**Hand-over after the visit: vacuum pump for a gripper maker**

The customer builds suction grippers for packing robots. They want a compressed-air vacuum pump that rides on the gripper, with its hose ports on top. They will build it on their own lines, own the tooling and sell it under their name, so the top needs room for a nameplate. Volume is 6,000 a year, at a factory cost of €35 or less. Other port patterns will follow in lots of a few hundred, and these must not each need new tooling.

**Duty**
- One 50 mm cup carries 5 kg with a safety factor of two.
- Deepest vacuum is 75 kPa. Cartons leak, so free suction at the large port must be at least 3 Nl/s.
- The feed is 6 bar, 7 at most, dry and filtered, though old hoses shed grit. Air use is 2.2 Nl/s at most, at 6 bar.
- An outside valve switches the air. There is no wiring. With the air off, the load must let go by itself.
- People work beside it: 80 dB(A) at 1 m.

**Fit**
- Gripper plate: four M4 screws from below, 24 mm apart across and 30 mm along.
- Vacuum ports: one G1/2 and two G1/8, to ISO 228. Today one G1/8 feeds a 6 mm hose that must aim any way round. The other two stay closed until needed, tightened by key to 5 N m (G1/2) and 1 N m (G1/8). A hose fitting in the G1/2 gets 20 N m.
- Air inlet: G1/8, for a 6 mm hose.
- Envelope: 180 × 50 × 70 mm with fittings but without hoses. Mass: 300 g at most.

**Abuse and service**
- A hand leans on the end with 150 N. A snagged hose pulls with 100 N.
- Carton dust gets in. A fitter must be able to change the worn or clogged insides on the robot, without undoing a hose or unbolting the pump.

# The design

### What the cup and the cartons ask

Carrying 5 kg with a factor of two takes 98 N. A 50 mm cup has 1,963 mm², so it needs 50 kPa. I work at 60 kPa, which gives 118 N and leaves the rest of the 75 kPa as reserve.

The harder pair is 3 Nl/s of free suction from at most 2.2 Nl/s of feed. A single ejector tuned for deep vacuum draws roughly what it consumes. That settles the number of stages.

The mechanical cases are:
- feed thrust at 7 bar on a 12 mm seat: 0.7 × 113 = 79 N
- a hand pushing down with 150 N at the exhaust end
- a hose pulling with 100 N at the elbow
- 20 N m on the G1/2 port

### Stages, body and the way in

| Choice | Option | At the brief's limits | Result |
|---|---|---|---|
| Ejector | one stage | about 2.2 Nl/s drawn, 3 needed | loses |
| | **two stages** | about 4 Nl/s estimated | chosen |
| | three stages | another nozzle and flap valve for flow nobody asks for | loses |
| Body | one aluminium block, 36 × 45 × 101.5, with a 28 × 67 × 30 chamber | 108 cm³, less about 12 for bores and ports, × 2.7 = 260 g; nozzles, silencer and fittings add some 60 g | loses |
| | one moulding with the ports in it | each port pattern needs a mould change | loses |
| | **moulded housing, metal port module** | only the module changes with the pattern | chosen |
| Access to the nozzles | from the inlet end | the air hose comes off | loses |
| | from above | the vacuum hoses come off | loses |
| | **from the exhaust end** | only the silencer comes off | chosen |

Inlet, nozzles and silencer therefore lie on one axis. A vacuum chamber surrounds the nozzles and opens upward to the ports.

### The jet and its two gaps

The first throat is 1.4 mm, or 1.54 mm². At 0.7 MPa absolute it chokes at 0.0404 × 700,000 × 1.54e-6 / √293 = 2.5 g/s, ideally 2.1 Nl/s. A discharge coefficient of 0.89 makes that 1.9. Diameter errors count double, so the throat is held to ±0.01 mm. It flares to 2 mm over 3 mm, which suits about Mach 2.2.

The jet crosses a 1.5 mm gap into a 3.8 mm mixing bore, then a 3 mm gap into a 6 mm bore. The first gap is always open to the chamber. The second draws through two windows, each 8 × 5.5 mm, behind rubber flaps. When the chamber vacuum is deeper than the second gap can pull, the flaps shut and the first gap carries on alone. A 1.2 mm bar across each window keeps the shut flap from being sucked through.

A strainer in the first nozzle's nose has openings smaller than the throat, so grit that would block the jet stops there.

### A cartridge that comes out in one pull

Three nozzles and a holder plug together, spigot in sleeve, and latch. The shoulders set the gaps. Two rails in the chamber guide the 18 mm cartridge to the inlet bush. The holder stands 10 mm out of the housing and has a bead to pull on. The strainer comes out too, and both hoses stay connected.

The stack has 0.7 mm of end float, so moulding errors cannot jam it against the bush. Feed thrust seats the holder's collar on the silencer flange.

### Screws in polyamide

No screw clamps bare plastic, which would creep. The four M3 module screws, at 1.1 N m, give 1.1/(0.2 × 0.003) = 1,800 N each, through brass sleeves 24 mm long. The four M2.5 flange screws give 1,000 N each at 0.5 N m.

- **Leaning hand:** 150 N × 41 mm = 6.15 N m at the flange. With the pivot at its lower edge, each upper screw sees 110 N. A quarter of the feed thrust makes it 130 N, against 1,000 N of preload. Bending at the tube's root is 5,325 N mm × 12.1 / 9,140 mm⁴ = 7 MPa, about double at the 1 mm fillet, against some 100 MPa for damp PA6-GF30. At the gripper plate, even pivoting on the near M4 pair, each far insert sees 150 × 75/(2 × 30) = 190 N, or 13 MPa on the two grooves that anchor it.
- **Snagged hose:** the pull acts 24 mm above the module joint and adds under 50 N to a module screw. At the gripper plate it is 57 mm up, and each of the two loaded M4 inserts sees about 100 N.
- **20 N m at the G1/2:** friction under the module is about 4 × 1,800 N × 0.15 × 40 mm = 43 N m. Two tongues, 82.5 mm apart, locate the module. If it slipped, they would take 242 N each. At the gripper plate the M4 inserts lie 19.2 mm from their common centre, so each takes at most 20,000/(4 × 19.2) = 260 N sideways, or a mean 4 MPa on the polyamide beside it and about 17 at the insert's mouth.

### Ports that stay low

The module is 12 mm thick. At the G1/2 port that is 2.4 mm of plain bore for the plug's seal, 7.6 mm of thread and a 2 mm gallery. The plug heads stand 3 mm high and the elbow's barrel passes 6 mm above the module, so the elbow turns fully over closed ports. A fitting in the G1/2 would limit that turn.

The nameplate lies in a shallow groove near the exhaust end.

### Exhaust noise

About 5.9 Nl/s leaves. In the 6 mm bore that is 209 m/s. The passage widens to 14 mm, where it is 38 m/s, and then runs through 31 mm of open-cell foam tube.

### Pieces and how they are made

At 6,000 a year moulds pay, and the €35 aim rules out milling the housing or turning every nozzle. The port module stays a machined piece, because its pattern must change without tooling.

| Piece | Material | Process | What it asks of the shape |
|---|---|---|---|
| Housing | PA6-GF30 | injection moulding round 13 brass pieces | draft, a long core from the exhaust end |
| Inlet bush | brass C360 | turning | bored from one end, tapped from the other |
| Connection module | aluminium 6063-T6 | sawn from extruded flat, milled, anodised | straight sides; ports, slots and threads reached from above or below |
| Name strip | aluminium 5052-H32 | stamping | flat blank |
| First nozzle | aluminium 6061-T6 | turning, throat and flare milled | short throat, reached from the jet's end |
| Middle and last nozzles, holder | PA6-GF30 | injection moulding | latches open to the mould halves or slides |
| Flap sleeve | NBR | rubber moulding | ring and flaps in one |
| Silencer | PA6-GF30 | injection moulding | tapered tube, hollowed flange |
| Liner | open-cell foam | sawn from tube | plain tube |
| Two plugs | PA6-GF30 | injection moulding | thread and socket moulded in |

The swivel elbow, straight inlet fitting, O-rings, strainer, screws, threaded inserts and screw sleeves are bought. The only hoses are the two 6 mm tubes. There are no cables.

### Assembly and service

1. Mould the housing round its brass pieces.
2. Fit the strainer, O-rings and flap sleeve, and click the cartridge together.
3. Slide the cartridge in, then screw on the silencer with its liner.
4. Lay the module seal in the housing's groove and screw the module on from below.
5. Fit the inlet, elbow and plugs. Test, then bond the strip.

To change the cartridge, remove four screws and the silencer, and pull. This needs about 100 mm of free space beyond the housing.

### Check against the brief

- **5 kg on one cup:** 118 N at 60 kPa against 98 N; the pump's vacuum is to be tested.
- **75 kPa, and 3 Nl/s free:** to be tested. Estimates are just over 75 kPa and about 4 Nl/s. The vacuum has almost no margin: if it falls short, the middle nozzle's 3.8 mm bore must be narrowed. The elbow narrows to 4.2 mm and throttles, so leaky loads need the G1/2.
- **Air use:** met by calculation, 1.9 Nl/s at 6 bar against 2.2; even the ideal flow is only 2.1.
- **Letting go with the air off:** air returns through the silencer and the open first gap. The time is to be tested. A feed failure also drops the load.
- **People beside the load:** missed. Before the pump is released for work beside people, a fixed guard must stand between them and the load's path, strong enough to stop a flung 5 kg carton. Its place, height and strength have to be worked out from the robot's reach and top speed, which the brief doesn't give. The model doesn't have this guard.
- **7 bar feed:** the 79 N of thrust is met by calculation, at 20 N a flange screw against 1,000 N of preload; tightness is to be tested.
- **Grit and dust:** the strainer stops feed grit that is too big for the throat. Nothing filters the suction side, so carton dust passes through the nozzles and past the foam; how long a cartridge lasts is to be tested.
- **Noise:** to be tested against 80 dB(A) at 1 m.
- **Interfaces:** met, with M4 at 24 × 30 mm, one G1/2, two G1/8 and a G1/8 inlet. The 6 mm hose aims any way round while the other two ports are closed.
- **Envelope:** met, 160 × 43 × 63 mm with the elbow swung all round, in 180 × 50 × 70.
- **Mass:** met by estimate, about 250 g of the 300 allowed.
- **150 N hand, 100 N hose, 20 N m:** met by calculation in the housing and module joints; the bought elbow's swivel is to be tested.
- **Plugs at 5 and 1 N m:** to be tested. Their threads are moulded undersize to leave room for damp swelling, and that play is small: at least 0.08 mm on the G1/2 and 0.06 mm on the G1/8. The swelling has to be worked out against it before the plug moulds are cut.
- **Service on the robot:** met for the cartridge. Changing the port module means unbolting the pump, because its screws enter from below.
- **Other port patterns:** met, by machining another module.
- **Nameplate:** met, 35.6 × 7.8 mm.
- **€35:** not costed; that has to be done, tooling included, before any mould is ordered. The moulded housing and nozzles, moulded plug threads and bought fittings serve it. Loading 13 brass pieces per shot and gauging every throat work against it.

design.py (build123d, millimetres) builds the pieces and their assembly, and ends with product, the parts list, where each made piece names the folder of its shop programs. Its other words: bodies: what moves as one, the first standing still; joins: how the copies of a body hold; joints: a tree, each at 0 in the pose drawn; holds_by: the pair that keeps a setting, or hand, or load; order: each copy with the way it comes from, and how far; show: about six seconds of the product at work; comes_out: pulls right out; part_of: the larger machine; limbs: a latch, tab or flap that bends as part of its piece; yearly: how many are made in a year; spec: the ratings, loads, sizes and flows of such a product; tolerances: datums, sizes and fits that matter, by piece. Part 1 of 2:

FILE: design.py
"""Two-stage compressed-air vacuum pump with a low connection module, for a robot's suction gripper."""

from math import ceil, radians, tan

from build123d import *


# Standard faces: pipe threads to ISO 228, and calibrated air tube
G1_2, G1_2_PITCH = 20.955, 1.814
G1_8, G1_8_PITCH = 9.728, 0.907
WHITWORTH_ANGLE, WHITWORTH_DEPTH = 55, 0.64  # degrees, and pitches
TUBE = 6

# Rules for the mouldings
WALL = 2.5
RIB = 2
DRAFT, POCKET_DRAFT, WINDOW_DRAFT = 0.5, 1, 3
CORNER_R = 0.6  # inside corners
LEAD_IN, HOLE_LEAD_IN = 0.4, 0.3
LONG_LEAD_IN = 1  # on edges that go into the housing blind
PLAY = 0.3  # across a moulded pilot or tongue
LONG_PLAY = 0.5  # between features that lie far apart on a moulding
END_FLOAT = 0.7  # of the cartridge: three nozzles, holder and housing stray by 0.63 together

# O-rings and their glands: 18 to 23% squeeze, under 80% fill
CORD, PORT_CORD = 1.5, 1
NOSE_RING, SPIGOT_RING, HOLDER_RING, PORT_RING = 9.5, 12.5, 19.5, 10  # bores
LARGE_PLUG_RING, SMALL_PLUG_RING = 18.5, 8  # bores
MODULE_RING = 57  # stretched 3% round the inner wall of its groove
GLAND_W, GLAND_DEPTH, FACE_GLAND_DEPTH, GLAND_R = 2, 1.2, 1.15, 0.3
GLAND_LAND = 2  # from a spigot's end to its groove
PORT_GLAND_W, PORT_GLAND_DEPTH = 1.4, 0.8

# Housing: y = 0 is its exhaust face
WIDTH = 36
HOUSING_L = 101.5
HOUSING_H = 33
AXIS_Z = HOUSING_H / 2
EDGE_R = 1
LUG_H = 9
TROUGH_R, TROUGH_DEPTH = 11, 7
PANEL_DEPTH = 2.5
CHAMBER_WALL, FLOOR_T = 4, 3  # the wall's top holds the groove of the module's seal
CHAMBER_FROM, CHAMBER_TO = 16, 83
CHAMBER_R, FLOOR_R = 7, 2
CHAMBER_W = WIDTH - 2 * CHAMBER_WALL
CHAMBER_L = CHAMBER_TO - CHAMBER_FROM
CHAMBER_Y = (CHAMBER_FROM + CHAMBER_TO) / 2
SEAL_OFFSET = CHAMBER_WALL / 2  # from the chamber's rim to the middle of the groove
RAIL_X, RAIL_H = 7, 10  # two rails carry the cartridge from end to end of the chamber
BUTTRESS = 2.5  # ribs that brace the side walls against the vacuum
BORE_D = 20
MOUTH_D, MOUTH_DEPTH, STEP_CHAMFER = 22.1, 4.8, 0.5  # gland of the holder's seal
BORE_BOSS_D, BUSH_BOSS_D, POST_D = 26, 20.5, 8
POCKET_R, SHELF_DEPTH = 1, 3
TONGUE_W, TONGUE_L, TONGUE_H, TONGUE_YS = 2.4, 6, 2, (8, 90.5)  # they locate the module and take 20 N m from a G1/2 fitting
DOWEL_D, DOWEL_H = 2.7, 2.5  # two dowels clock the silencer
DOWEL_HOLE_DEPTH = 8

# The brass inserts stand in the housing's mould: each is knurled, and has two grooves that the melt fills
ANCHOR_W, ANCHOR_DEPTH = 1.2, 0.4

# Mounting: four M4 inserts in the underside, closed at the inner end, so that too long a screw meets brass and not the chamber's floor
MOUNT_X, MOUNT_YS = 12, (34, 64)
MOUNT_SCREW, MOUNT_PITCH, MOUNT_INSERT_D, MOUNT_INSERT_L, MOUNT_THREAD_L = 4, 0.7, 6.3, 9.5, 8

# Module screws: ISO 4762 M3 x 30 from below; 1.1 N m gives 1800 N, which goes through a headed brass sleeve, moulded in, at 165 MPa
MODULE_SCREW, MODULE_SCREW_L, MODULE_HEAD_D, MODULE_KEY = 3, 30, 5.5, 2.5
MODULE_SCREW_X, MODULE_SCREW_YS = 13.6, (11.5, 87.5)
MODULE_SLEEVE_D, MODULE_SLEEVE_BORE, MODULE_SLEEVE_L = 5, 3.3, 24
SLEEVE_HEAD_D, MODULE_SLEEVE_HEAD_T = 6, 1
SCREW_SEAT_Z = HOUSING_H - MODULE_SLEEVE_L
MODULE_TAP_DRILL, MODULE_TAP_DEPTH, MODULE_DRILL_DEPTH = 2.5, 7, 8.5

# Flange screws: ISO 4762 M2.5 x 8; 0.5 N m gives 1000 N, which goes through a headed brass sleeve into the insert at 150 MPa
FLANGE_SCREW, FLANGE_PITCH, FLANGE_SCREW_L, FLANGE_HEAD_D, FLANGE_KEY = 2.5, 0.45, 8, 4.5, 2
FLANGE_SCREW_X, FLANGE_SCREW_Z, FLANGE_HEAD_ROOM_D = 13.5, 9.5, 6.3
FLANGE_SLEEVE_D, FLANGE_SLEEVE_BORE, FLANGE_SLEEVE_L = 4.2, 2.8, 3
FLANGE_SLEEVE_HEAD_T = 0.5  # it bears the feed's thrust and a leaning hand, 130 N in all, at 12 MPa
FLANGE_INSERT_D, FLANGE_INSERT_L, FLANGE_THREAD_L, FLANGE_BOSS_W = 4.5, 7, 6, 8.5
PRESS = 0.08  # on the diameter of a pressed sleeve or strainer

# Connection module
MODULE_L = 96
MODULE_T = 12
TOP_Z = HOUSING_H + MODULE_T
NOSE_R, TAIL_CHAMFER = 1.5, 0.5
LARGE_PORT_Y, ELBOW_PORT_Y, SMALL_PORT_Y = 30.5, 56.5, 75.5
PORT_CHAMFER = 0.2
LARGE_ENTRY_D, LARGE_ENTRY_L, SMALL_ENTRY_D, SMALL_ENTRY_L = 21.2, 2.4, 9.9, 1.6  # plain bores ahead of the threads, in which the plugs seal
STRIP_Y = 8.4
STRIP_GROOVE_W, STRIP_GROOVE_DEPTH = 8.4, 0.5
STRIP_L, STRIP_W, STRIP_T, STRIP_R = 35.6, 7.8, 0.46, 0.3
GALLERY_W, GALLERY_L, GALLERY_R, GALLERY_DEPTH = 26, 64, 6, 2
SLOT_W, SLOT_L, SLOT_DEPTH = TONGUE_W + PLAY, TONGUE_L + LONG_PLAY, 2.5

# Inlet bush
BUSH_D, BUSH_L = 15.5, 17
BUSH_GROOVE_D, BUSH_GROOVE_W, BUSH_GROOVE_Z = 13.5, 2, 4
SEAT_D, SEAT_DEPTH, SEAT_LEAD_ANGLE = 12, 8.5, 40
BUSH_Y = HOUSING_L - BUSH_L

# Cartridge: three nozzles and the holder, spigot in sleeve and latched together; the z of each runs along the flow
CARTRIDGE_D = 18
SLEEVE_D, SLEEVE_LEAD_L = 15.1, 1
SPIGOT_D, SPIGOT_L, SPIGOT_GLAND_D = 14.75, 6, 12.6
SHOULDER_T, SHOULDER_FLATS = 3, 15  # the flats clock the tabs
WINDOW_W, WINDOW_L, WINDOW_R = 8, 5.5, 1
WINDOW_BAR = 1.2  # keeps the shut flap from being sucked into its window

# Latches: each sleeve has two spring tabs, strained 1.1% as they pass the barbs. A pair holds over 200 N; drawing the cartridge takes 80 at most
TAB_W, TAB_L, TAB_SPAN, TAB_BAR_L = 5.8, 13, 15.3, 2
BARB_W, BARB_L, BARB_LAND, BARB_SPAN = 2, 2.5, 0.5, 16.7  # each catches 0.6 deep
LATCH_W, LATCH_PLAY = 2.8, 0.2  # the window in a tab

# First nozzle
NOSE_D, NOSE_L = 11.9, 7.5
FIRST_FLANGE_T, FIRST_SPIGOT_D = 2, 11.9
CATCH_D, CATCH_W = 10.6, 2  # groove for the middle nozzle's hooks
JET_ROOT_D, JET_TIP_D, JET_L = 6, 3.6, 7
FEED_D, FEED_MOUTH_D, DRILL_POINT = 3, 6.5, 118
THROAT_D, THROAT_L = 1.4, 0.8  # passes 1.9 Nl/s at 0.6 MPa, with a discharge coefficient of 0.89
THROAT_BAND = 0.01  # each way: the throat sets the air use
JET_EXIT_D, FLARE_L = 2, 3  # a Laval flare of 5.7 degrees a side, to Mach 2.2
FIRST_L = NOSE_L + FIRST_FLANGE_T + SPIGOT_L + JET_L
THROAT_Z = FIRST_L - FLARE_L - THROAT_L

# Strainer: pressed into the first nozzle's nose, where the feed holds it on its shoulder
STRAINER_D, STRAINER_BORE, STRAINER_T, STRAINER_SEAT_L = 8, 6, 1, 1.3
MESH_T, MESH_PITCH, MESH_GAP, MESH_COUNT = 0.3, 1.2, 1, 4

# Middle nozzle
MIDDLE_L, MIDDLE_SLEEVE_D, MIDDLE_SLEEVE_L = 35, 12.1, 14.5
MIDDLE_SHOULDER_Z = MIDDLE_SLEEVE_L + SHOULDER_T
ARM_W, ARM_L, ARM_SLIT = 5.4, 13.8, 1.2  # two looped arms, whose windows and slits let the first stage's air in
HOOK_SPAN, HOOK_RAMP_L = 10.9, 1.2  # each catches 0.5 deep, and strains its arm 1.1%
MIDDLE_BELL_D, MIDDLE_BELL_L = 6, 2.5
MIDDLE_BORE_D, MIDDLE_EXIT_D = 3.8, 4.3
MIDDLE_ROOT_D, MIDDLE_TIP_D, MIDDLE_POCKET_D = 7, 6.3, 10

# Last nozzle and diffuser
LAST_L, LAST_SLEEVE_L, LAST_WINDOW_Z = 56, 20.5, 15
LAST_BELL_D, LAST_BELL_L = 9, 3.5
LAST_BORE_D, DIFFUSER_Z, LAST_EXIT_D = 6, 32, 10.4
WAIST_D, WAIST_Z, WAIST_END_D = 10.6, 24.5, 13.4
KEY_W, KEY_TIP_W, KEY_TIP_L, KEY_SPAN = 3.6, 1.2, 1.5, 12.8  # two pointed keys clock the flap sleeve and stop it
BLEND_R = 2

# Flap sleeve of the second stage
FLAP_T, FLAP_RING_L, FLAP_GAP, FLAP_L = 0.8, 3, 1.5, 9
FLAP_RING_T = 1.6  # a stiff ring to grip and push
FLAP_SLIT, FLAP_BRIDGE = 9, 4
FLAP_PRELOAD = 0.3  # over the bore, so that ring and tongues press on its wall
FLAP_LIFT = 14  # degrees, 2.4 at the tip
FLAP_Z = SPIGOT_L + PLAY

# Cartridge holder
SOCKET_DEPTH, HOLDER_BORE_D = SPIGOT_L + PLAY, 13.2
HOLDER_LEAD_L, COLLAR_T, PILOT_L = 1.2, 2, 2
GRIP_L, GRIP_D, BEAD_D, BEAD_L = 10, 17, 19.4, 2  # it stands out of the housing, with a bead to pull on
EAR_W, EAR_SPAN = 2.4, 21  # two ears in the silencer keep the windows off the rails

# Where the cartridge's pieces begin
FIRST_Y = BUSH_Y - END_FLOAT + NOSE_L
MIDDLE_Y = FIRST_Y - NOSE_L - FIRST_FLANGE_T
LAST_Y = MIDDLE_Y - MIDDLE_SHOULDER_Z
HOLDER_Y = LAST_Y - LAST_L + SPIGOT_L

# Silencer
FLANGE_T = 5.5
SILENCER_L = 43
SILENCER_ROOT_D, SILENCER_END_D = 24.2, 23.2
ROOT_R, END_R = 1, 0.5
SILENCER_BORE_D, SILENCER_END_BORE_D = 20, 19.3
LIP_T, OUTLET_D = 2, 14
LINER_D, LINER_T = 20, 3
LINER_L = SILENCER_L - LIP_T - GRIP_L

# Plugs
LARGE_HEAD_D, LARGE_HEAD_H, LARGE_HEAD_R = 27.5, 3, 1.5
LARGE_KEY, LARGE_SOCKET_DEPTH, LARGE_TURN = 10, 7.5, -13
SMALL_HEAD_D, SMALL_HEAD_H, SMALL_HEAD_R = 14.5, 3, 1
SMALL_KEY, SMALL_SOCKET_DEPTH, SMALL_TURN = 4, 5, 28
SMALL_SEAM_D, SEAM_DEPTH = 7.7, 0.1  # the seam of the socket's core pin
LARGE_STEM_L, SMALL_STEM_L = 11, 10.5  # 7.6 and 8.4 of thread in the ports, at 4 MPa of shear when tight
LARGE_THREAD_PLAY, SMALL_THREAD_PLAY = 0.18, 0.13  # off all diameters of the moulded threads: ISO 228 class B, with room to swell
LARGE_THREAD_BAND, SMALL_THREAD_BAND = 0.1, 0.07  # each way, as moulded
LARGE_NECK_R, SMALL_NECK_R = 1, 0.7  # under the head
LARGE_HOLLOW_D, SMALL_HOLLOW_D = 14, 4.5
KEY_PLAY, SOCKET_CHAMFER, HEAD_DRAFT = 0.15, 0.2, 2

# Push-in fittings for 6 mm tube
STUD_L, ORIFICE, TUBE_DEPTH = 6, 4.5, 14
RELEASE_GAP, RELEASE_H = 0.7, 1.5
RELEASE_SLEEVE_D, RELEASE_SLEEVE_L = 7.6, 5
SWIVEL_D, SWIVEL_L, FITTING_PLAY = 7, 5, 0.06
ELBOW_HEX, ELBOW_HEX_H, ELBOW_HEX_CORNER_D = 13, 3.5, 14.3
ELBOW_D, ELBOW_NECK_D, ELBOW_RELEASE_D = 12, 9, 11.5
ELBOW_FOOT_H, ELBOW_AXIS_H = 8.5, 12
ELBOW_NECK_L, ELBOW_CONE_L, ELBOW_REACH = 7.3, 1.5, 20.6
ELBOW_TURN, ELBOW_BLEND_R = 5, 1.5
INLET_D, INLET_L = 10, 15.3
INLET_HEX, INLET_HEX_H = 10, 6.5
INLET_FLANGE_D, INLET_FLANGE_T = 13.5, 1.2

UP = (Align.CENTER, Align.CENTER, Align.MIN)
DOWN = (Align.CENTER, Align.CENTER, Align.MAX)
MODULE_SCREWS = [(side * MODULE_SCREW_X, y) for y in MODULE_SCREW_YS for side in (-1, 1)]
FLANGE_SCREWS = [(side * FLANGE_SCREW_X, level * FLANGE_SCREW_Z) for level in (1, -1) for side in (-1, 1)]
DOWELS = [(side * FLANGE_SCREW_X, 0) for side in (-1, 1)]
MOUNTS = [(side * MOUNT_X, y) for y in MOUNT_YS for side in (-1, 1)]
LARGE_PORT, SMALL_PORT = (G1_2, G1_2_PITCH, LARGE_ENTRY_D, LARGE_ENTRY_L), (G1_8, G1_8_PITCH, SMALL_ENTRY_D, SMALL_ENTRY_L)
PORTS = [(LARGE_PORT_Y, *LARGE_PORT), (ELBOW_PORT_Y, *SMALL_PORT), (SMALL_PORT_Y, *SMALL_PORT)]


def lean(depth, angle=DRAFT):
    """How far a drafted wall leans over that depth."""
    return depth * tan(radians(angle))


def downstream(y, x=0, z=0, turn=0):
    """A place beside the pump's axis whose z points along the flow."""
    return Location((x, y, AXIS_Z + z), (90, 0, turn))


def upstream(y, x=0, z=0):
    """A place beside the pump's axis whose z points against the flow."""
    return Location((x, y, AXIS_Z + z), (-90, 0, 0))


def section(*corners):
    """The half section of a round feature, from (diameter, z) corners; a third number rounds that corner."""
    with BuildSketch(Plane.XZ) as half:
        Polygon(*[(d / 2, z) for d, z, *_ in corners], align=None)
        for d, z, *radius in corners:
            if any(radius):
                fillet(half.vertices().sort_by_distance((d / 2, z, 0))[0], *radius)
    return half.sketch


def ring(inner, outer, start, end):
    """The half section of a groove or collar."""
    return section((inner, start), (outer, start), (outer, end), (inner, end))


def sleeve_bore(depth, d=SLEEVE_D, lead=LEAD_IN, corner=CORNER_R):
    """The half section of the drafted bore that takes a spigot."""
    return section((0, 0), (d + 2 * lead, 0), (d - 2 * lean(SLEEVE_LEAD_L), SLEEVE_LEAD_L), (d - 2 * lean(depth), depth, corner), (0, depth))


def latched_spigot(shoulder):
    """A spigot with its O-ring groove, the shoulder that it stands on, and the two barbs that a sleeve's tabs click over."""
    back, end = shoulder - SHOULDER_T, shoulder + SPIGOT_L
    groove, catch, root = end - GLAND_LAND, shoulder - TAB_L + TAB_BAR_L + LATCH_PLAY, SPIGOT_D / 2 - PLAY
    with BuildPart() as spigot:
        revolve(section((0, back), (CARTRIDGE_D - 2 * LONG_LEAD_IN, back), (CARTRIDGE_D, back + LONG_LEAD_IN), (CARTRIDGE_D, shoulder), (SPIGOT_D, shoulder),
                        (SPIGOT_D, groove - GLAND_W), (SPIGOT_GLAND_D, groove - GLAND_W, GLAND_R), (SPIGOT_GLAND_D, groove, GLAND_R),
                        (SPIGOT_D, groove), (SPIGOT_D, end - LEAD_IN), (SPIGOT_D - 2 * LEAD_IN, end), (0, end)), Axis.Z)
        Box(SHOULDER_FLATS, 2 * CARTRIDGE_D, end, align=UP, mode=Mode.INTERSECT)
        with BuildSketch(Plane.XZ):
            Polygon((root, catch), (BARB_SPAN / 2, catch), (BARB_SPAN / 2, catch + BARB_LAND), (root, catch + BARB_L), align=None)
            mirror(about=Plane.YZ)
        extrude(amount=BARB_W / 2, both=True)
    return spigot.part


def between_tabs():
    """The room between a sleeve's two tabs, which widens toward their tips."""
    root, tip = TAB_SPAN / 2 - lean(SLEEVE_LEAD_L), TAB_SPAN / 2 + lean(2 * TAB_L)
    with BuildPart() as room:
        with BuildSketch(Plane.YZ):
            Polygon((-tip, -2 * TAB_L), (tip, -2 * TAB_L), (root, SLEEVE_LEAD_L), (-root, SLEEVE_LEAD_L), align=None)
        extrude(amount=CARTRIDGE_D, both=True)
    return room.part


def latch_tabs():
    """Two spring tabs that reach out of a sleeve's mouth, each with a window for a barb. Lifting both frees the joint."""
    with BuildPart() as tabs:
        with BuildSketch(Plane.XZ) as outline:
            with Locations((0, -TAB_L)):
                Rectangle(TAB_W, TAB_L + SLEEVE_LEAD_L, align=(Align.CENTER, Align.MIN))
            fillet(outline.vertices().group_by(Axis.Y)[0], WINDOW_R)
            with Locations((0, TAB_BAR_L - TAB_L)):
                RectangleRounded(LATCH_W, BARB_L + 2 * PLAY, GLAND_R, align=(Align.CENTER, Align.MIN), mode=Mode.SUBTRACT)
        extrude(amount=CARTRIDGE_D, both=True)
        revolve(section((0, -TAB_L), (CARTRIDGE_D - 2 * LEAD_IN, -TAB_L), (CARTRIDGE_D, SLEEVE_LEAD_L - TAB_L), (CARTRIDGE_D, SLEEVE_LEAD_L), (0, SLEEVE_LEAD_L)), Axis.Z, mode=Mode.INTERSECT)
        add(between_tabs(), mode=Mode.SUBTRACT)
    return tabs.part


def anchored(d, length):
    """The outside of a moulded-in insert, from z = 0 to its length."""
    with BuildPart() as blank:
        Cylinder(d / 2, length, align=UP)
        for z in (length / 3, 2 * length / 3):
            revolve(ring(d - 2 * ANCHOR_DEPTH, d, z - ANCHOR_W / 2, z + ANCHOR_W / 2), Axis.Z, mode=Mode.SUBTRACT)
    return blank.part


def cored_hole(d, depth):
    """A blind moulded hole along z, with draft and a lead-in."""
    with BuildPart() as hole:
        revolve(section((0, 0), (d + 2 * HOLE_LEAD_IN, 0), (d, HOLE_LEAD_IN), (d - 2 * lean(depth), depth, GLAND_R), (0, depth)), Axis.Z)
    return hole.part


def vacuum_chamber():
    """The room round the cartridge, open toward the module."""
    with BuildPart() as chamber:
        with BuildSketch(Plane.XY.offset(HOUSING_H)):
            with Locations((0, CHAMBER_Y)):
                RectangleRounded(CHAMBER_W, CHAMBER_L, CHAMBER_R)
        extrude(amount=FLOOR_T - HOUSING_H, taper=DRAFT)
        fillet(chamber.edges().group_by(Axis.Z)[0], FLOOR_R)
    return chamber.part


def cartridge_bore():
    """The long drafted bore, from the exhaust face to the inlet bush."""
    with BuildPart() as bore:
        with Locations(upstream(0)):
            Cone(BORE_D / 2, BORE_D / 2 - lean(BUSH_Y), BUSH_Y, align=UP)
    return bore.part


def bore_mouth():
    """The gland of the holder's seal, with a lead-in at its mouth and at its step."""
    step_d = BORE_D + 2 * STEP_CHAMFER
    with BuildPart() as mouth:
        revolve(section((0, 0), (MOUTH_D + 2 * LEAD_IN, 0), (MOUTH_D, SLEEVE_LEAD_L), (MOUTH_D - 2 * lean(MOUTH_DEPTH), MOUTH_DEPTH, GLAND_R), (step_d, MOUTH_DEPTH),
                        (step_d - 2 * LONG_LEAD_IN, MOUTH_DEPTH + 2 * LONG_LEAD_IN), (0, MOUTH_DEPTH + 2 * LONG_LEAD_IN)), Axis.Z)
    return mouth.part


def end_pockets():
    """The pockets that keep the walls even at both ends of the housing, from above and below."""
    post_x, side_x, to_web = MODULE_SCREW_X - POST_D / 2, WIDTH / 2 - WALL, AXIS_Z - WALL / 2
    front_post, back_post = MODULE_SCREW_YS
    pockets = [(post_x, WALL, CHAMBER_FROM - CHAMBER_WALL, to_web), (side_x, WALL, front_post - POST_D / 2 - CORNER_R, SHELF_DEPTH),
               (post_x, CHAMBER_TO + CHAMBER_WALL, MODULE_L, to_web), (side_x, back_post + POST_D / 2 + CORNER_R, MODULE_L, to_web)]
    with BuildPart() as rooms:
        for outer, start, end, depth in pockets:
            with BuildPart() as pocket:
                with BuildSketch():
                    with Locations((0, (start + end) / 2)):
                        RectangleRounded(2 * outer, end - start, POCKET_R)
                extrude(amount=depth, taper=POCKET_DRAFT)
                fillet(pocket.edges().group_by(Axis.Z)[-1], CORNER_R)
        with BuildSketch(Plane.XZ):  # centre rib
            root = WALL / 2 + lean(AXIS_Z, POCKET_DRAFT)
            Polygon((-WALL / 2, 0), (WALL / 2, 0), (root, AXIS_Z), (-root, AXIS_Z), align=None)
        extrude(amount=-HOUSING_L, mode=Mode.SUBTRACT)
        with Locations(upstream(0)):
            Cylinder(BORE_BOSS_D / 2, CHAMBER_FROM, align=UP, mode=Mode.SUBTRACT)
        with Locations(upstream(CHAMBER_TO)):
            Cylinder(BUSH_BOSS_D / 2, HOUSING_L - CHAMBER_TO, align=UP, mode=Mode.SUBTRACT)
        mirror(about=Plane.XY.offset(AXIS_Z))
    return rooms.part


def make_housing():
    foot, lug_y, lug_top = WIDTH / 2 - lean(HOUSING_H), MODULE_L + LONG_PLAY, HOUSING_H + LUG_H
    trough_z = lug_top - TROUGH_DEPTH + TROUGH_R
    with BuildPart() as housing:
        with BuildSketch(Plane.XZ) as outline:
            Polygon((-foot, 0), (foot, 0), (WIDTH / 2, HOUSING_H), (-WIDTH / 2, HOUSING_H), align=None)
            fillet(outline.vertices().group_by(Axis.Y)[0], EDGE_R)
        extrude(amount=-HOUSING_L)

        # End wall with two lugs and the trough between them
        for z, inset in ((HOUSING_H, 0), (lug_top, lean(LUG_H, POCKET_DRAFT))):
            with BuildSketch(Plane.XY.offset(z)):
                with Locations((0, HOUSING_L)):
                    Rectangle(WIDTH - 2 * inset, HOUSING_L - lug_y - inset, align=(Align.CENTER, Align.MAX))
        loft(ruled=True)
        with BuildSketch(Plane.XZ):
            with Locations((0, trough_z)):
                Circle(TROUGH_R)
        extrude(amount=-HOUSING_L, mode=Mode.SUBTRACT)

        # Sunk panel round the inlet
        with BuildSketch(Plane.XZ.offset(-HOUSING_L)) as panel:
            with Locations((0, lug_top / 2)):
                Rectangle(WIDTH - 2 * WALL, lug_top - 2 * WALL)
            with Locations((0, trough_z)):
                Circle(TROUGH_R + WALL, mode=Mode.SUBTRACT)
            with Locations((0, AXIS_Z)):
                Circle(BUSH_BOSS_D / 2, mode=Mode.SUBTRACT)
            fillet(panel.face().outer_wire().vertices(), POCKET_R)
        extrude(amount=PANEL_DEPTH, mode=Mode.SUBTRACT)
        fillet(housing.faces().filter_by(Plane.XZ).sort_by_distance((0, HOUSING_L - PANEL_DEPTH, 2 * WALL))[0].edges(), CORNER_R)

        # Vacuum chamber, with the cartridge's rails, the mounting bosses and ribs that brace the walls
        add(vacuum_chamber(), mode=Mode.SUBTRACT)
        with BuildSketch():
            with Locations(*[(side * RAIL_X, CHAMBER_Y) for side in (-1, 1)]):
                Rectangle(RIB + 2 * lean(RAIL_H, POCKET_DRAFT), CHAMBER_L + CHAMBER_WALL)
        extrude(amount=RAIL_H, taper=POCKET_DRAFT)
        boss_r, boss_h = MOUNT_INSERT_D / 2 + RIB, MOUNT_INSERT_L + RIB
        with Locations(*MOUNTS):
            Cone(boss_r + lean(boss_h, POCKET_DRAFT), boss_r, boss_h, align=UP)
        with BuildSketch():
            with Locations(*[(side * (CHAMBER_W + RIB - BUTTRESS) / 2, y) for y in MOUNT_YS for side in (-1, 1)]):
                Rectangle(BUTTRESS + RIB, RIB + 2 * lean(HOUSING_H))
        extrude(amount=HOUSING_H, taper=DRAFT)
        with Locations(*MOUNTS):
            add(anchored(MOUNT_INSERT_D, MOUNT_INSERT_L), mode=Mode.SUBTRACT)
        add(end_pockets(), mode=Mode.SUBTRACT)

        # Groove of the module's seal
        with BuildSketch(Plane.XY.offset(HOUSING_H)):
            add(seal_line(GLAND_W / 2))
            add(seal_line(-GLAND_W / 2), mode=Mode.SUBTRACT)
        extrude(amount=-FACE_GLAND_DEPTH, mode=Mode.SUBTRACT)

        # Cartridge bore, the gland of the holder's seal and the room of the inlet bush
        add(cartridge_bore(), mode=Mode.SUBTRACT)
        with Locations(upstream(0)):
            add(bore_mouth(), mode=Mode.SUBTRACT)
        with Locations(downstream(HOUSING_L)):
            add(bush_blank(), mode=Mode.SUBTRACT)

        # Rooms of the flange's inserts, and holes for its dowels
        with Locations(*[upstream(0, x, z) for x, z in FLANGE_SCREWS]):
            add(anchored(FLANGE_INSERT_D, FLANGE_INSERT_L), mode=Mode.SUBTRACT)
        with Locations(*[upstream(0, x, z) for x, z in DOWELS]):
            add(cored_hole(DOWEL_D + LONG_PLAY, DOWEL_HOLE_DEPTH), mode=Mode.SUBTRACT)

        # Sleeves and heads of the module's screws, and its locating tongues
        with Locations(*[(x, y, SCREW_SEAT_Z) for x, y in MODULE_SCREWS]):
            Cylinder(MODULE_SLEEVE_D / 2, MODULE_SLEEVE_L, align=UP, mode=Mode.SUBTRACT)
            Cylinder(SLEEVE_HEAD_D / 2, MODULE_SLEEVE_HEAD_T, align=UP, mode=Mode.SUBTRACT)
            Cone(SLEEVE_HEAD_D / 2 + lean(SCREW_SEAT_Z), SLEEVE_HEAD_D / 2, SCREW_SEAT_Z, align=DOWN, mode=Mode.SUBTRACT)
        with BuildSketch(Plane.XY.offset(HOUSING_H)):
            with Locations(*[(0, y) for y in TONGUE_YS]):
                SlotOverall(TONGUE_L, TONGUE_W, rotation=90)
        extrude(amount=TONGUE_H)
        chamfer(housing.edges(Select.LAST).group_by(Axis.Z)[-1], LEAD_IN)
    return housing.part


def seal_line(grow=0):
    """The middle line of the groove for the module's seal, or a line that much further out."""
    out = SEAL_OFFSET + grow
    with BuildSketch() as loop:
        with Locations((0, CHAMBER_Y)):
            RectangleRounded(CHAMBER_W + 2 * out, CHAMBER_L + 2 * out, CHAMBER_R + out)
    return loop.sketch


def make_connection_module():
    with BuildPart() as module:
        Box(WIDTH, MODULE_L, MODULE_T, align=(Align.CENTER, Align.MIN, Align.MIN))
        fillet(module.edges().filter_by(Axis.X).group_by(Axis.Z)[-1].sort_by(Axis.Y)[0], NOSE_R)
        chamfer(module.edges().filter_by(Axis.X).group_by(Axis.Z)[-1].sort_by(Axis.Y)[-1], TAIL_CHAMFER)
        with Locations((0, STRIP_Y, MODULE_T)):
            Box(WIDTH, STRIP_GROOVE_W, STRIP_GROOVE_DEPTH, align=DOWN, mode=Mode.SUBTRACT)

        # Vacuum ports: one G1/2 and two G1/8 to ISO 228
        for y, d, _, entry_d, entry_l in PORTS:
            with Locations((0, y, MODULE_T)):
                Hole(d / 2)
                CounterSinkHole(entry_d / 2, entry_d / 2 + PORT_CHAMFER, entry_l, counter_sink_angle=90)

        # Gallery under the ports
        with BuildSketch():
            with Locations((0, CHAMBER_Y)):
                RectangleRounded(GALLERY_W, GALLERY_L, GALLERY_R)
        extrude(amount=GALLERY_DEPTH, mode=Mode.SUBTRACT)

        # Blind M3 threads and the slots for the housing's tongues
        with Locations(*MODULE_SCREWS):
            Cylinder(MODULE_SCREW / 2, MODULE_TAP_DEPTH, align=UP, mode=Mode.SUBTRACT)
            Cylinder(MODULE_TAP_DRILL / 2, MODULE_DRILL_DEPTH, align=UP, mode=Mode.SUBTRACT)
        with BuildSketch():
            with Locations(*[(0, y) for y in TONGUE_YS]):
                SlotOverall(SLOT_L, SLOT_W, rotation=90)
        extrude(amount=SLOT_DEPTH, mode=Mode.SUBTRACT)
    return module.part


def make_name_strip():
    with BuildPart() as strip:
        with BuildSketch():
            RectangleRounded(STRIP_L, STRIP_W, STRIP_R)
        extrude(amount=STRIP_T)
    return strip.part


def bush_blank():
    """The inlet bush's outside: knurled, with a groove that anchors it in the housing."""
    with BuildPart() as blank:
        Cylinder(BUSH_D / 2, BUSH_L, align=UP)
        revolve(ring(BUSH_GROOVE_D, BUSH_D, BUSH_GROOVE_Z, BUSH_GROOVE_Z + BUSH_GROOVE_W), Axis.Z, mode=Mode.SUBTRACT)
    return blank.part


def make_inlet_bush():
    with BuildPart() as bush:
        add(bush_blank())
        with Locations(Plane.XY.rotated((180, 0, 0))):  # air inlet, G1/8 to ISO 228
            CounterSinkHole(G1_8 / 2, G1_8 / 2 + PORT_CHAMFER, counter_sink_angle=90)
        with Locations((0, 0, BUSH_L)):  # seat of the first nozzle
            CounterSinkHole(SEAT_D / 2, SEAT_D / 2 + LEAD_IN, SEAT_DEPTH, counter_sink_angle=SEAT_LEAD_ANGLE)
    return bush.part


def make_first_nozzle():
    shoulder, nose_gland_d = NOSE_L + FIRST_FLANGE_T, SEAT_D - 2 * GLAND_DEPTH
    spigot_end = shoulder + SPIGOT_L
    with BuildPart() as nozzle:
        revolve(section((0, 0), (NOSE_D - 2 * LEAD_IN, 0), (NOSE_D, LEAD_IN), (NOSE_D, NOSE_L), (CARTRIDGE_D - 2 * LONG_LEAD_IN, NOSE_L), (CARTRIDGE_D, NOSE_L + LONG_LEAD_IN),
                        (CARTRIDGE_D, shoulder - LEAD_IN), (CARTRIDGE_D - 2 * LEAD_IN, shoulder), (FIRST_SPIGOT_D, shoulder), (FIRST_SPIGOT_D, spigot_end - LEAD_IN),
                        (FIRST_SPIGOT_D - 2 * LEAD_IN, spigot_end), (JET_ROOT_D, spigot_end), (JET_TIP_D, FIRST_L), (0, FIRST_L)), Axis.Z)
        revolve(ring(nose_gland_d, NOSE_D, GLAND_LAND, GLAND_LAND + GLAND_W), Axis.Z, mode=Mode.SUBTRACT)
        revolve(ring(CATCH_D, FIRST_SPIGOT_D, shoulder, shoulder + CATCH_W), Axis.Z, mode=Mode.SUBTRACT)

        # The strainer's seat, the feed bore, and the cone, throat and flare of the Laval nozzle
        cone_z = THROAT_Z - (FEED_D - THROAT_D) / 2 / tan(radians(DRILL_POINT / 2))
        revolve(section((0, 0), (STRAINER_D + 2 * HOLE_LEAD_IN, 0), (STRAINER_D, HOLE_LEAD_IN), (STRAINER_D, STRAINER_SEAT_L), (FEED_MOUTH_D, STRAINER_SEAT_L),
                        (FEED_D, STRAINER_SEAT_L + (FEED_MOUTH_D - FEED_D) / 2), (FEED_D, cone_z), (THROAT_D, THROAT_Z), (THROAT_D, THROAT_Z + THROAT_L),
                        (JET_EXIT_D, FIRST_L), (0, FIRST_L)), Axis.Z, mode=Mode.SUBTRACT)
    return nozzle.part


def windows(z):
    """Two suction windows, above and below, that widen outward. A bar along the middle of each carries its flap."""
    with BuildPart() as pair:
        with BuildSketch(Plane.XZ.offset(CARTRIDGE_D / 2)):
            with Locations((0, z)):
                with GridLocations((WINDOW_W + WINDOW_BAR) / 2, 0, 2, 1):
                    RectangleRounded((WINDOW_W - WINDOW_BAR) / 2, WINDOW_L, WINDOW_R)
        extrude(amount=-WALL - WINDOW_R, taper=WINDOW_DRAFT)
        mirror(about=Plane.XZ)
    return pair.part


def make_middle_nozzle():
    spigot_end, web, throat = MIDDLE_SHOULDER_Z + SPIGOT_L, MIDDLE_SLEEVE_L + WALL, MIDDLE_SLEEVE_L + MIDDLE_BELL_L
    hook, hook_l, in_wall = HOOK_SPAN / 2, CATCH_W - LATCH_PLAY, (MIDDLE_SLEEVE_D + SPIGOT_D) / 4
    with BuildPart() as nozzle:
        Cylinder(SPIGOT_D / 2, MIDDLE_SLEEVE_L, align=UP)
        add(latched_spigot(MIDDLE_SHOULDER_Z))
        revolve(sleeve_bore(MIDDLE_SLEEVE_L, MIDDLE_SLEEVE_D, HOLE_LEAD_IN), Axis.Z, mode=Mode.SUBTRACT)

        # Two looped arms hook into the first nozzle's groove
        with BuildSketch(Plane.YZ):
            Polygon((MIDDLE_SLEEVE_D / 2 + HOLE_LEAD_IN, 0), (in_wall, 0), (in_wall, MIDDLE_SLEEVE_L), (hook, MIDDLE_SLEEVE_L), (hook, HOOK_RAMP_L), align=None)
            mirror(about=Plane.YZ)
        extrude(amount=LATCH_W / 2, both=True)
        with BuildSketch(Plane.XZ) as openings:
            with Locations((0, ARM_L)):
                Rectangle(LATCH_W, ARM_L - hook_l, align=(Align.CENTER, Align.MAX))
                with GridLocations(ARM_W + ARM_SLIT, 0, 2, 1):
                    Rectangle(ARM_SLIT, ARM_L, align=(Align.CENTER, Align.MAX))
            fillet(openings.vertices().group_by(Axis.Y)[-1], LEAD_IN)
        extrude(amount=CARTRIDGE_D, both=True, mode=Mode.SUBTRACT)

        # The tip stands in a ring-shaped pocket of the spigot
        revolve(section((0, web), (MIDDLE_POCKET_D - 2 * lean(spigot_end - web, POCKET_DRAFT), web, CORNER_R), (MIDDLE_POCKET_D, spigot_end), (0, spigot_end)),
                Axis.Z, mode=Mode.SUBTRACT)
        revolve(section((0, MIDDLE_SLEEVE_L), (MIDDLE_POCKET_D, MIDDLE_SLEEVE_L), (MIDDLE_POCKET_D, web), (MIDDLE_ROOT_D, web, CORNER_R), (MIDDLE_TIP_D, MIDDLE_L), (0, MIDDLE_L)), Axis.Z)

        # Bell mouth and mixing bore
        revolve(section((0, MIDDLE_SLEEVE_L), (MIDDLE_BELL_D, MIDDLE_SLEEVE_L), (MIDDLE_BORE_D, throat), (MIDDLE_EXIT_D, MIDDLE_L), (0, MIDDLE_L)), Axis.Z, mode=Mode.SUBTRACT)
    return nozzle.part


def make_last_nozzle():
    web, throat, shoulder = LAST_SLEEVE_L + RIB, LAST_SLEEVE_L + LAST_BELL_L, LAST_L - SPIGOT_L
    tail, key_z = shoulder - SHOULDER_T, FLAP_Z + FLAP_RING_L
    with BuildPart() as nozzle:
        revolve(section((0, 0), (CARTRIDGE_D, 0), (CARTRIDGE_D, web), (WAIST_D, WAIST_Z, BLEND_R), (WAIST_D, DIFFUSER_Z), (WAIST_END_D, tail), (0, tail)), Axis.Z)
        add(latched_spigot(shoulder))
        with BuildSketch(Plane.XZ):  # two fins stiffen the waist and carry the barbs
            front, back = CARTRIDGE_D / 2 - PLAY, SPIGOT_D / 2 - PLAY
            Polygon((0, web), (front, web), (back, shoulder - TAB_L), (back, tail), (0, tail), align=None)
            mirror(about=Plane.YZ)
        extrude(amount=BARB_W / 2, both=True)
        revolve(sleeve_bore(LAST_SLEEVE_L), Axis.Z, mode=Mode.SUBTRACT)
        add(latch_tabs())
        add(windows(LAST_WINDOW_Z), mode=Mode.SUBTRACT)

        # Two pointed keys between the windows
        for side in (-1, 1):
            for z, w in ((key_z - KEY_TIP_L, KEY_TIP_W), (key_z, KEY_W), (LAST_SLEEVE_L, KEY_W + 2 * lean(LAST_SLEEVE_L - key_z, POCKET_DRAFT))):
                inner, outer = KEY_SPAN / 2 - lean(z - key_z, POCKET_DRAFT), (SLEEVE_D + CARTRIDGE_D) / 4
                with BuildSketch(Plane.XY.offset(z)):
                    with Locations((side * (inner + outer) / 2, 0)):
                        Rectangle(outer - inner, w)
            loft(ruled=True)

        # Bell mouth, mixing bore and diffuser
        revolve(section((0, LAST_SLEEVE_L), (LAST_BELL_D, LAST_SLEEVE_L), (LAST_BORE_D, throat), (LAST_BORE_D + 2 * lean(DIFFUSER_Z - throat), DIFFUSER_Z),
                        (LAST_EXIT_D, LAST_L), (0, LAST_L)), Axis.Z, mode=Mode.SUBTRACT)
    return nozzle.part


def flap_d(z):
    """The flap sleeve's free diameter, that far from its front edge."""
    return SLEEVE_D + FLAP_PRELOAD - 2 * lean(FLAP_Z + z)


def make_flap_sleeve():
    length = FLAP_RING_L + FLAP_GAP + FLAP_L
    front, back = flap_d(0), flap_d(length)
    ring_bore, bore = front - 2 * FLAP_RING_T, back - 2 * FLAP_T
    with BuildPart() as sleeve:
        revolve(section((ring_bore, 0), (front, 0), (flap_d(length - SLEEVE_LEAD_L), length - SLEEVE_LEAD_L), (back - 2 * LEAD_IN, length), (bore, length),
                        (bore, FLAP_RING_L), (ring_bore, FLAP_RING_L - FLAP_T)), Axis.Z)

        # Two notches find the last nozzle's keys and stop on them
        with BuildSketch(Plane.YZ):
            with Locations((0, FLAP_RING_L)):
                Polygon((-KEY_TIP_W / 2, -KEY_TIP_L), (KEY_TIP_W / 2, -KEY_TIP_L), (KEY_W / 2, 0), (-KEY_W / 2, 0), align=None)
        extrude(amount=front, both=True, mode=Mode.SUBTRACT)

        # Two curved tongues, each on a narrow bridge
        with Locations((0, 0, FLAP_RING_L)):
            Box(front, FLAP_SLIT, length, align=UP, mode=Mode.SUBTRACT)
            with GridLocations(front / 2 + FLAP_BRIDGE, 0, 2, 1):
                Box(front / 2, front, FLAP_GAP, align=UP, mode=Mode.SUBTRACT)
    return sleeve.part


def make_cartridge_holder():
    collar, end, body_d = HOLDER_Y - COLLAR_T, HOLDER_Y + GRIP_L, BORE_D - PLAY - 2 * lean(COLLAR_T)
    front_d, pilot_d, pilot, bead = body_d - 2 * lean(collar, POCKET_DRAFT), SILENCER_BORE_D - PLAY, HOLDER_Y + PILOT_L, end - BEAD_L
    with BuildPart() as holder:
        revolve(section((0, 0), (CARTRIDGE_D, 0), (front_d, HOLDER_LEAD_L), (body_d, collar, GLAND_R), (MOUTH_D - PLAY - 2 * lean(COLLAR_T, POCKET_DRAFT), collar),
                        (MOUTH_D - PLAY, HOLDER_Y), (pilot_d, HOLDER_Y, GLAND_R), (pilot_d, pilot), (GRIP_D, pilot + LONG_LEAD_IN, CORNER_R),
                        (GRIP_D, bead, CORNER_R), (BEAD_D, bead, GLAND_R), (BEAD_D, end - LEAD_IN), (BEAD_D - 2 * LEAD_IN, end), (0, end)), Axis.Z)
        revolve(sleeve_bore(SOCKET_DEPTH, corner=GLAND_R), Axis.Z, mode=Mode.SUBTRACT)
        add(latch_tabs())
        with Locations((0, 0, bead)):
            Box(EAR_W, EAR_SPAN, BEAD_L - LEAD_IN, align=UP)
        with Locations((0, 0, SOCKET_DEPTH)):  # the diffuser's last length
            Cone(HOLDER_BORE_D / 2, OUTLET_D / 2, end - SOCKET_DEPTH, align=UP, mode=Mode.SUBTRACT)
    return holder.part


def make_silencer():
    lip = SILENCER_L - LIP_T
    with BuildPart() as silencer:
        with BuildSketch():
            RectangleRounded(WIDTH, HOUSING_H, EDGE_R)
        extrude(amount=FLANGE_T, taper=POCKET_DRAFT)
        with Locations((0, 0, FLANGE_T)):
            Cone(SILENCER_ROOT_D / 2, SILENCER_END_D / 2, SILENCER_L - FLANGE_T, align=UP)
        fillet(silencer.faces().sort_by(Axis.Z)[-1].edges(), END_R)
        fillet(silencer.faces().filter_by(Plane.XY).sort_by(Axis.Z)[1].inner_wires().edges(), ROOT_R)

        # Bore, and the lip that keeps the liner in
        revolve(section((0, 0), (SILENCER_BORE_D + 2 * HOLE_LEAD_IN, 0), (SILENCER_BORE_D, HOLE_LEAD_IN), (SILENCER_END_BORE_D, lip, CORNER_R), (OUTLET_D, lip),
                        (OUTLET_D - 2 * lean(LIP_T, POCKET_DRAFT), SILENCER_L), (0, SILENCER_L)), Axis.Z, mode=Mode.SUBTRACT)

        # The flange is hollowed from behind
        with BuildSketch() as hollows:
            Rectangle(WIDTH - 2 * RIB, HOUSING_H - 2 * RIB)
            Circle(SILENCER_ROOT_D / 2, mode=Mode.SUBTRACT)
            with GridLocations(WIDTH, HOUSING_H, 2, 2):
                Rectangle(WIDTH - 2 * FLANGE_SCREW_X + FLANGE_BOSS_W, HOUSING_H - 2 * FLANGE_SCREW_Z + FLANGE_BOSS_W, mode=Mode.SUBTRACT)
            Rectangle(WIDTH, DOWEL_D + PLAY, mode=Mode.SUBTRACT)
            fillet(hollows.vertices(), CORNER_R)
        extrude(amount=FLANGE_T - WALL, mode=Mode.SUBTRACT)
        fillet(silencer.edges(Select.LAST).group_by(Axis.Z)[-1], GLAND_R)
        with Locations(*DOWELS):
            Cylinder(DOWEL_D / 2, DOWEL_H, align=DOWN)
        chamfer(silencer.edges().group_by(Axis.Z)[0], LEAD_IN)

        # Seats of the screws' sleeves
        hole_d, seat = FLANGE_SLEEVE_D - PRESS, FLANGE_SLEEVE_L - FLANGE_SLEEVE_HEAD_T
        with Locations(*[(x, y, FLANGE_T) for x, y in FLANGE_SCREWS]):
            CounterBoreHole(hole_d / 2, FLANGE_HEAD_ROOM_D / 2, FLANGE_T - seat)
        with Locations(*[(x, y, seat) for x, y in FLANGE_SCREWS]):
            Cone(hole_d / 2 - HOLE_LEAD_IN, hole_d / 2 + HOLE_LEAD_IN, 2 * HOLE_LEAD_IN, align=DOWN, mode=Mode.SUBTRACT)

        # Two keyways with flared mouths take the holder's ears
        for z, w in ((0, EAR_W + 2 * PLAY + 2 * LONG_LEAD_IN), (2 * LONG_LEAD_IN, EAR_W + 2 * PLAY), (GRIP_L + LONG_PLAY, EAR_W + PLAY)):
            with BuildSketch(Plane.XY.offset(z)):
                Rectangle(EAR_SPAN + 2 * PLAY - 2 * lean(z), w)
        loft(ruled=True, mode=Mode.SUBTRACT)
    return silencer.part


def make_silencer_liner():
    with BuildPart() as liner:
        revolve(ring(LINER_D - 2 * LINER_T, LINER_D, 0, LINER_L), Axis.Z)
    return liner.part


def thread_turn(d, pitch):
    """One turn of the groove of a right-hand Whitworth thread, rising from z = 0."""
    root, out = d / 2 - WHITWORTH_DEPTH * pitch, d / 2 + pitch / 20
    narrow = pitch / 12
    wide = narrow + lean(out - root, WHITWORTH_ANGLE / 2)
    with BuildPart() as groove:
        with BuildLine():
            Helix(pitch, pitch, root)
        with BuildSketch(Plane.XZ):
            Polygon((root, -narrow), (out, -wide), (out, wide), (root, narrow), align=None)
        sweep(is_frenet=True)
    return groove.part


def plug(head_d, head_h, head_r, stem_l, key, socket_depth, hollow_d, neck_r, gland_depth, thread_play, port_d, pitch, entry_d, neck_l):
    """A screw plug to ISO 228 with its thread moulded on. The solid head bears beside the stem; an O-ring in the neck seals in the port's entry."""
    thread = port_d - thread_play
    neck_d, tip_d, turn = entry_d - 2 * gland_depth, thread - 2 * WHITWORTH_DEPTH * pitch - PLAY, thread_turn(thread, pitch)
    hollow_top = head_h - socket_depth - WALL
    with BuildPart() as body:
        revolve(section((0, -stem_l), (tip_d, -stem_l), (thread, (thread - tip_d) / 2 - stem_l), (thread, -neck_l), (0, -neck_l)), Axis.Z)
        for n in range(ceil((stem_l - neck_l) / pitch) + 1):
            with Locations((0, 0, (n - 0.25) * pitch - stem_l)):
                add(turn, mode=Mode.SUBTRACT)
        revolve(section((0, -neck_l), (neck_d, -neck_l), (neck_d, 0, neck_r), (head_d, 0), (head_d - 2 * lean(head_h, HEAD_DRAFT), head_h, head_r), (0, head_h)), Axis.Z)
        with BuildSketch(Plane.XY.offset(head_h)):
            RegularPolygon((key + KEY_PLAY + lean(socket_depth)) / 2, 6, major_radius=False)
        extrude(amount=-socket_depth, taper=DRAFT, mode=Mode.SUBTRACT)
        fillet(body.edges(Select.LAST).group_by(Axis.Z)[0], GLAND_R)
        chamfer(body.faces().sort_by(Axis.Z)[-1].inner_wires().edges(), SOCKET_CHAMFER)

        # The hollow in the stem
        revolve(section((0, -stem_l), (hollow_d, -stem_l), (hollow_d - 2 * lean(stem_l + hollow_top, HEAD_DRAFT), hollow_top, CORNER_R), (0, hollow_top)), Axis.Z, mode=Mode.SUBTRACT)
    return body.part


def make_large_plug():
    return plug(LARGE_HEAD_D, LARGE_HEAD_H, LARGE_HEAD_R, LARGE_STEM_L, LARGE_KEY, LARGE_SOCKET_DEPTH, LARGE_HOLLOW_D, LARGE_NECK_R, GLAND_DEPTH, LARGE_THREAD_PLAY, *LARGE_PORT)


def make_small_plug():
    with BuildPart() as small:
        add(plug(SMALL_HEAD_D, SMALL_HEAD_H, SMALL_HEAD_R, SMALL_STEM_L, SMALL_KEY, SMALL_SOCKET_DEPTH, SMALL_HOLLOW_D, SMALL_NECK_R, PORT_GLAND_DEPTH, SMALL_THREAD_PLAY, *SMALL_PORT))
        with Locations((0, 0, SMALL_HEAD_H)):
            Hole(SMALL_SEAM_D / 2, SEAM_DEPTH)
    return small.part


# Bought parts


def stud():
    """The half section of a fitting's G1/8 stud."""
    return section((0, -STUD_L), (G1_8 - G1_8_PITCH, -STUD_L), (G1_8, G1_8_PITCH / 2 - STUD_L), (G1_8, 0), (0, 0))


def tube_socket(mouth):
    """The half section of a fitting's bore for the release collar and the tube, whose body ends at mouth."""
    stop = mouth + RELEASE_GAP + RELEASE_H - TUBE_DEPTH
    step = mouth - RELEASE_SLEEVE_L - RELEASE_GAP
    tube_d, sleeve_d = TUBE + FITTING_PLAY, RELEASE_SLEEVE_D + FITTING_PLAY
    return section((0, stop), (tube_d, stop), (tube_d, step), (sleeve_d, step), (sleeve_d, mouth), (0, mouth))


def make_elbow_stud():
    with BuildPart() as nut:
        with BuildSketch():
            RegularPolygon(ELBOW_HEX / 2, 6, major_radius=False)
        extrude(amount=ELBOW_HEX_H)
        revolve(section((0, 0), (ELBOW_HEX_CORNER_D, 0), (ELBOW_HEX_CORNER_D, ELBOW_HEX_H - LEAD_IN), (ELBOW_HEX - PLAY, ELBOW_HEX_H), (0, ELBOW_HEX_H)), Axis.Z, mode=Mode.INTERSECT)
        revolve(stud(), Axis.Z)
        Cylinder(SWIVEL_D / 2, ELBOW_HEX_H + SWIVEL_L, align=UP)  # the body swivels on this
        revolve(ring(G1_8, G1_8 + 2 * PORT_GLAND_W, 0, PORT_GLAND_DEPTH), Axis.Z, mode=Mode.SUBTRACT)
        Hole(ORIFICE / 2)
    return nut.part

def make_elbow_body():
    mouth, foot = ELBOW_REACH - RELEASE_H - RELEASE_GAP, ELBOW_HEX_H + FITTING_PLAY
    with BuildPart() as branch:
        revolve(section((0, 0), (ELBOW_NECK_D, 0), (ELBOW_NECK_D, ELBOW_NECK_L, ELBOW_BLEND_R), (ELBOW_D, ELBOW_NECK_L + ELBOW_CONE_L), (ELBOW_D, mouth - PORT_CHAMFER),
                        (ELBOW_D - 2 * PORT_CHAMFER, mouth), (0, mouth)), Axis.Z)
    with BuildPart() as socket:
        revolve(tube_socket(mouth), Axis.Z)
        Cylinder(ORIFICE / 2, mouth, align=UP)
    with BuildPart() as body:
        revolve(section((0, foot), (ELBOW_D, foot), (ELBOW_D, ELBOW_FOOT_H, ELBOW_BLEND_R), (ELBOW_NECK_D, ELBOW_FOOT_H + ELBOW_CONE_L, ELBOW_BLEND_R),
                        (ELBOW_NECK_D, ELBOW_AXIS_H), (0, ELBOW_AXIS_H)), Axis.Z)
        with Locations((0, 0, ELBOW_AXIS_H)):
            Sphere(ELBOW_NECK_D / 2)
        with Locations(Location((0, 0, ELBOW_AXIS_H), (0, 90, 0))):
            add(branch.part)
            add(socket.part, mode=Mode.SUBTRACT)
        Cylinder((SWIVEL_D + FITTING_PLAY) / 2, foot + SWIVEL_L, align=UP, mode=Mode.SUBTRACT)
        Cylinder((ORIFICE - PLAY) / 2, ELBOW_AXIS_H + ORIFICE / 2, align=UP, mode=Mode.SUBTRACT)
    return body.part


def release_collar(diameter):
    """The ring that frees the tube; z = 0 is its outer face."""
    with BuildPart() as collar:
        Cylinder(diameter / 2, RELEASE_H, align=DOWN)
        fillet(collar.edges().sort_by(Axis.Z)[-1], LEAD_IN)
        Cylinder(RELEASE_SLEEVE_D / 2, RELEASE_H + RELEASE_GAP + RELEASE_SLEEVE_L, align=DOWN)
        CounterSinkHole((TUBE + FITTING_PLAY) / 2, TUBE / 2 + LEAD_IN, counter_sink_angle=90)
    return collar.part


def make_elbow_collar():
    return release_collar(ELBOW_RELEASE_D)


def make_inlet_collar():
    return release_collar(INLET_D)


def make_inlet_fitting():
    mouth = INLET_L - RELEASE_H - RELEASE_GAP
    with BuildPart() as fitting:
        with BuildSketch():
            RegularPolygon(INLET_HEX / 2, 6, major_radius=False)
        extrude(amount=INLET_HEX_H)
        revolve(section((0, 0), (INLET_HEX + 2 * INLET_HEX_H - PLAY, 0), (INLET_HEX - PLAY, INLET_HEX_H), (0, INLET_HEX_H)), Axis.Z, mode=Mode.INTERSECT)  # chamfered corners
        Cylinder((INLET_D - FITTING_PLAY) / 2, mouth, align=UP)
        Cylinder(INLET_FLANGE_D / 2, INLET_FLANGE_T, align=UP)
        revolve(stud(), Axis.Z)
        revolve(ring(G1_8, G1_8 + 2 * PORT_GLAND_W, 0, PORT_GLAND_DEPTH), Axis.Z, mode=Mode.SUBTRACT)
        revolve(tube_socket(mouth), Axis.Z, mode=Mode.SUBTRACT)
        Hole(ORIFICE / 2)
    return fitting.part


def make_strainer():
    with BuildPart() as strainer:
        Cylinder(STRAINER_D / 2, MESH_T)
        with GridLocations(MESH_PITCH, MESH_PITCH, MESH_COUNT, MESH_COUNT):
            Box(MESH_GAP, MESH_GAP, MESH_T, mode=Mode.SUBTRACT)
        revolve(ring(STRAINER_BORE, STRAINER_D + PRESS, -STRAINER_T / 2, STRAINER_T / 2), Axis.Z)
    return strainer.part


def make_o_ring(bore, cord=CORD):
    with BuildPart() as o_ring:
        Torus((bore + cord) / 2, cord / 2)
    return o_ring.part


def make_module_seal():
    path = seal_line((CORD - GLAND_W) / 2).wire()
    with BuildPart() as seal:
        with BuildSketch(Plane(path @ 0, z_dir=path % 0)):
            Circle(CORD / 2)
        sweep(path=path)
    return seal.part


def make_cap_screw(d, length, head_d, key):
    with BuildPart() as screw:
        Cylinder(head_d / 2, d, align=UP)
        chamfer(screw.edges().sort_by(Axis.Z)[-1], d / 10)
        Cylinder(d / 2, length, align=DOWN)
        chamfer(screw.edges().sort_by(Axis.Z)[0], d / 8)
        with BuildSketch(Plane.XY.offset(d)):
            RegularPolygon(key / 2, 6, major_radius=False)
        extrude(amount=-d / 2, mode=Mode.SUBTRACT)
    return screw.part


def make_insert(thread, d, length, thread_l):
    with BuildPart() as insert:
        add(anchored(d, length))
        Cylinder(thread / 2, thread_l, align=UP, mode=Mode.SUBTRACT)
    return insert.part


def make_mounting_insert():
    return make_insert(MOUNT_SCREW, MOUNT_INSERT_D, MOUNT_INSERT_L, MOUNT_THREAD_L)


def make_flange_insert():
    return make_insert(FLANGE_SCREW, FLANGE_INSERT_D, FLANGE_INSERT_L, FLANGE_THREAD_L)


def make_module_sleeve():
    with BuildPart() as sleeve:
        Cylinder(MODULE_SLEEVE_D / 2, MODULE_SLEEVE_L, align=UP)
        Cylinder(SLEEVE_HEAD_D / 2, MODULE_SLEEVE_HEAD_T, align=UP)
        Hole(MODULE_SLEEVE_BORE / 2)
    return sleeve.part


def make_flange_sleeve():
    tip_d, head = FLANGE_SLEEVE_D - 2 * PRESS, FLANGE_SLEEVE_L - FLANGE_SLEEVE_HEAD_T
    with BuildPart() as sleeve:
        revolve(section((FLANGE_SLEEVE_BORE, 0), (tip_d, 0), (FLANGE_SLEEVE_D, LEAD_IN), (FLANGE_SLEEVE_D, head), (SLEEVE_HEAD_D, head),
                        (SLEEVE_HEAD_D, FLANGE_SLEEVE_L), (FLANGE_SLEEVE_BORE, FLANGE_SLEEVE_L)), Axis.Z)
    return sleeve.part


if __name__ == "__main__":
    spigot_ring, port_ring = make_o_ring(SPIGOT_RING), make_o_ring(PORT_RING, PORT_CORD)
    module_screw = make_cap_screw(MODULE_SCREW, MODULE_SCREW_L, MODULE_HEAD_D, MODULE_KEY)
    flange_screw = make_cap_screw(FLANGE_SCREW, FLANGE_SCREW_L, FLANGE_HEAD_D, FLANGE_KEY)
    mount_insert, flange_insert = make_mounting_insert(), make_flange_insert()
    module_sleeve, flange_sleeve = make_module_sleeve(), make_flange_sleeve()
    elbow = Location((0, ELBOW_PORT_Y, TOP_Z), (0, 0, ELBOW_TURN))
    ring_z = GLAND_LAND + GLAND_W / 2
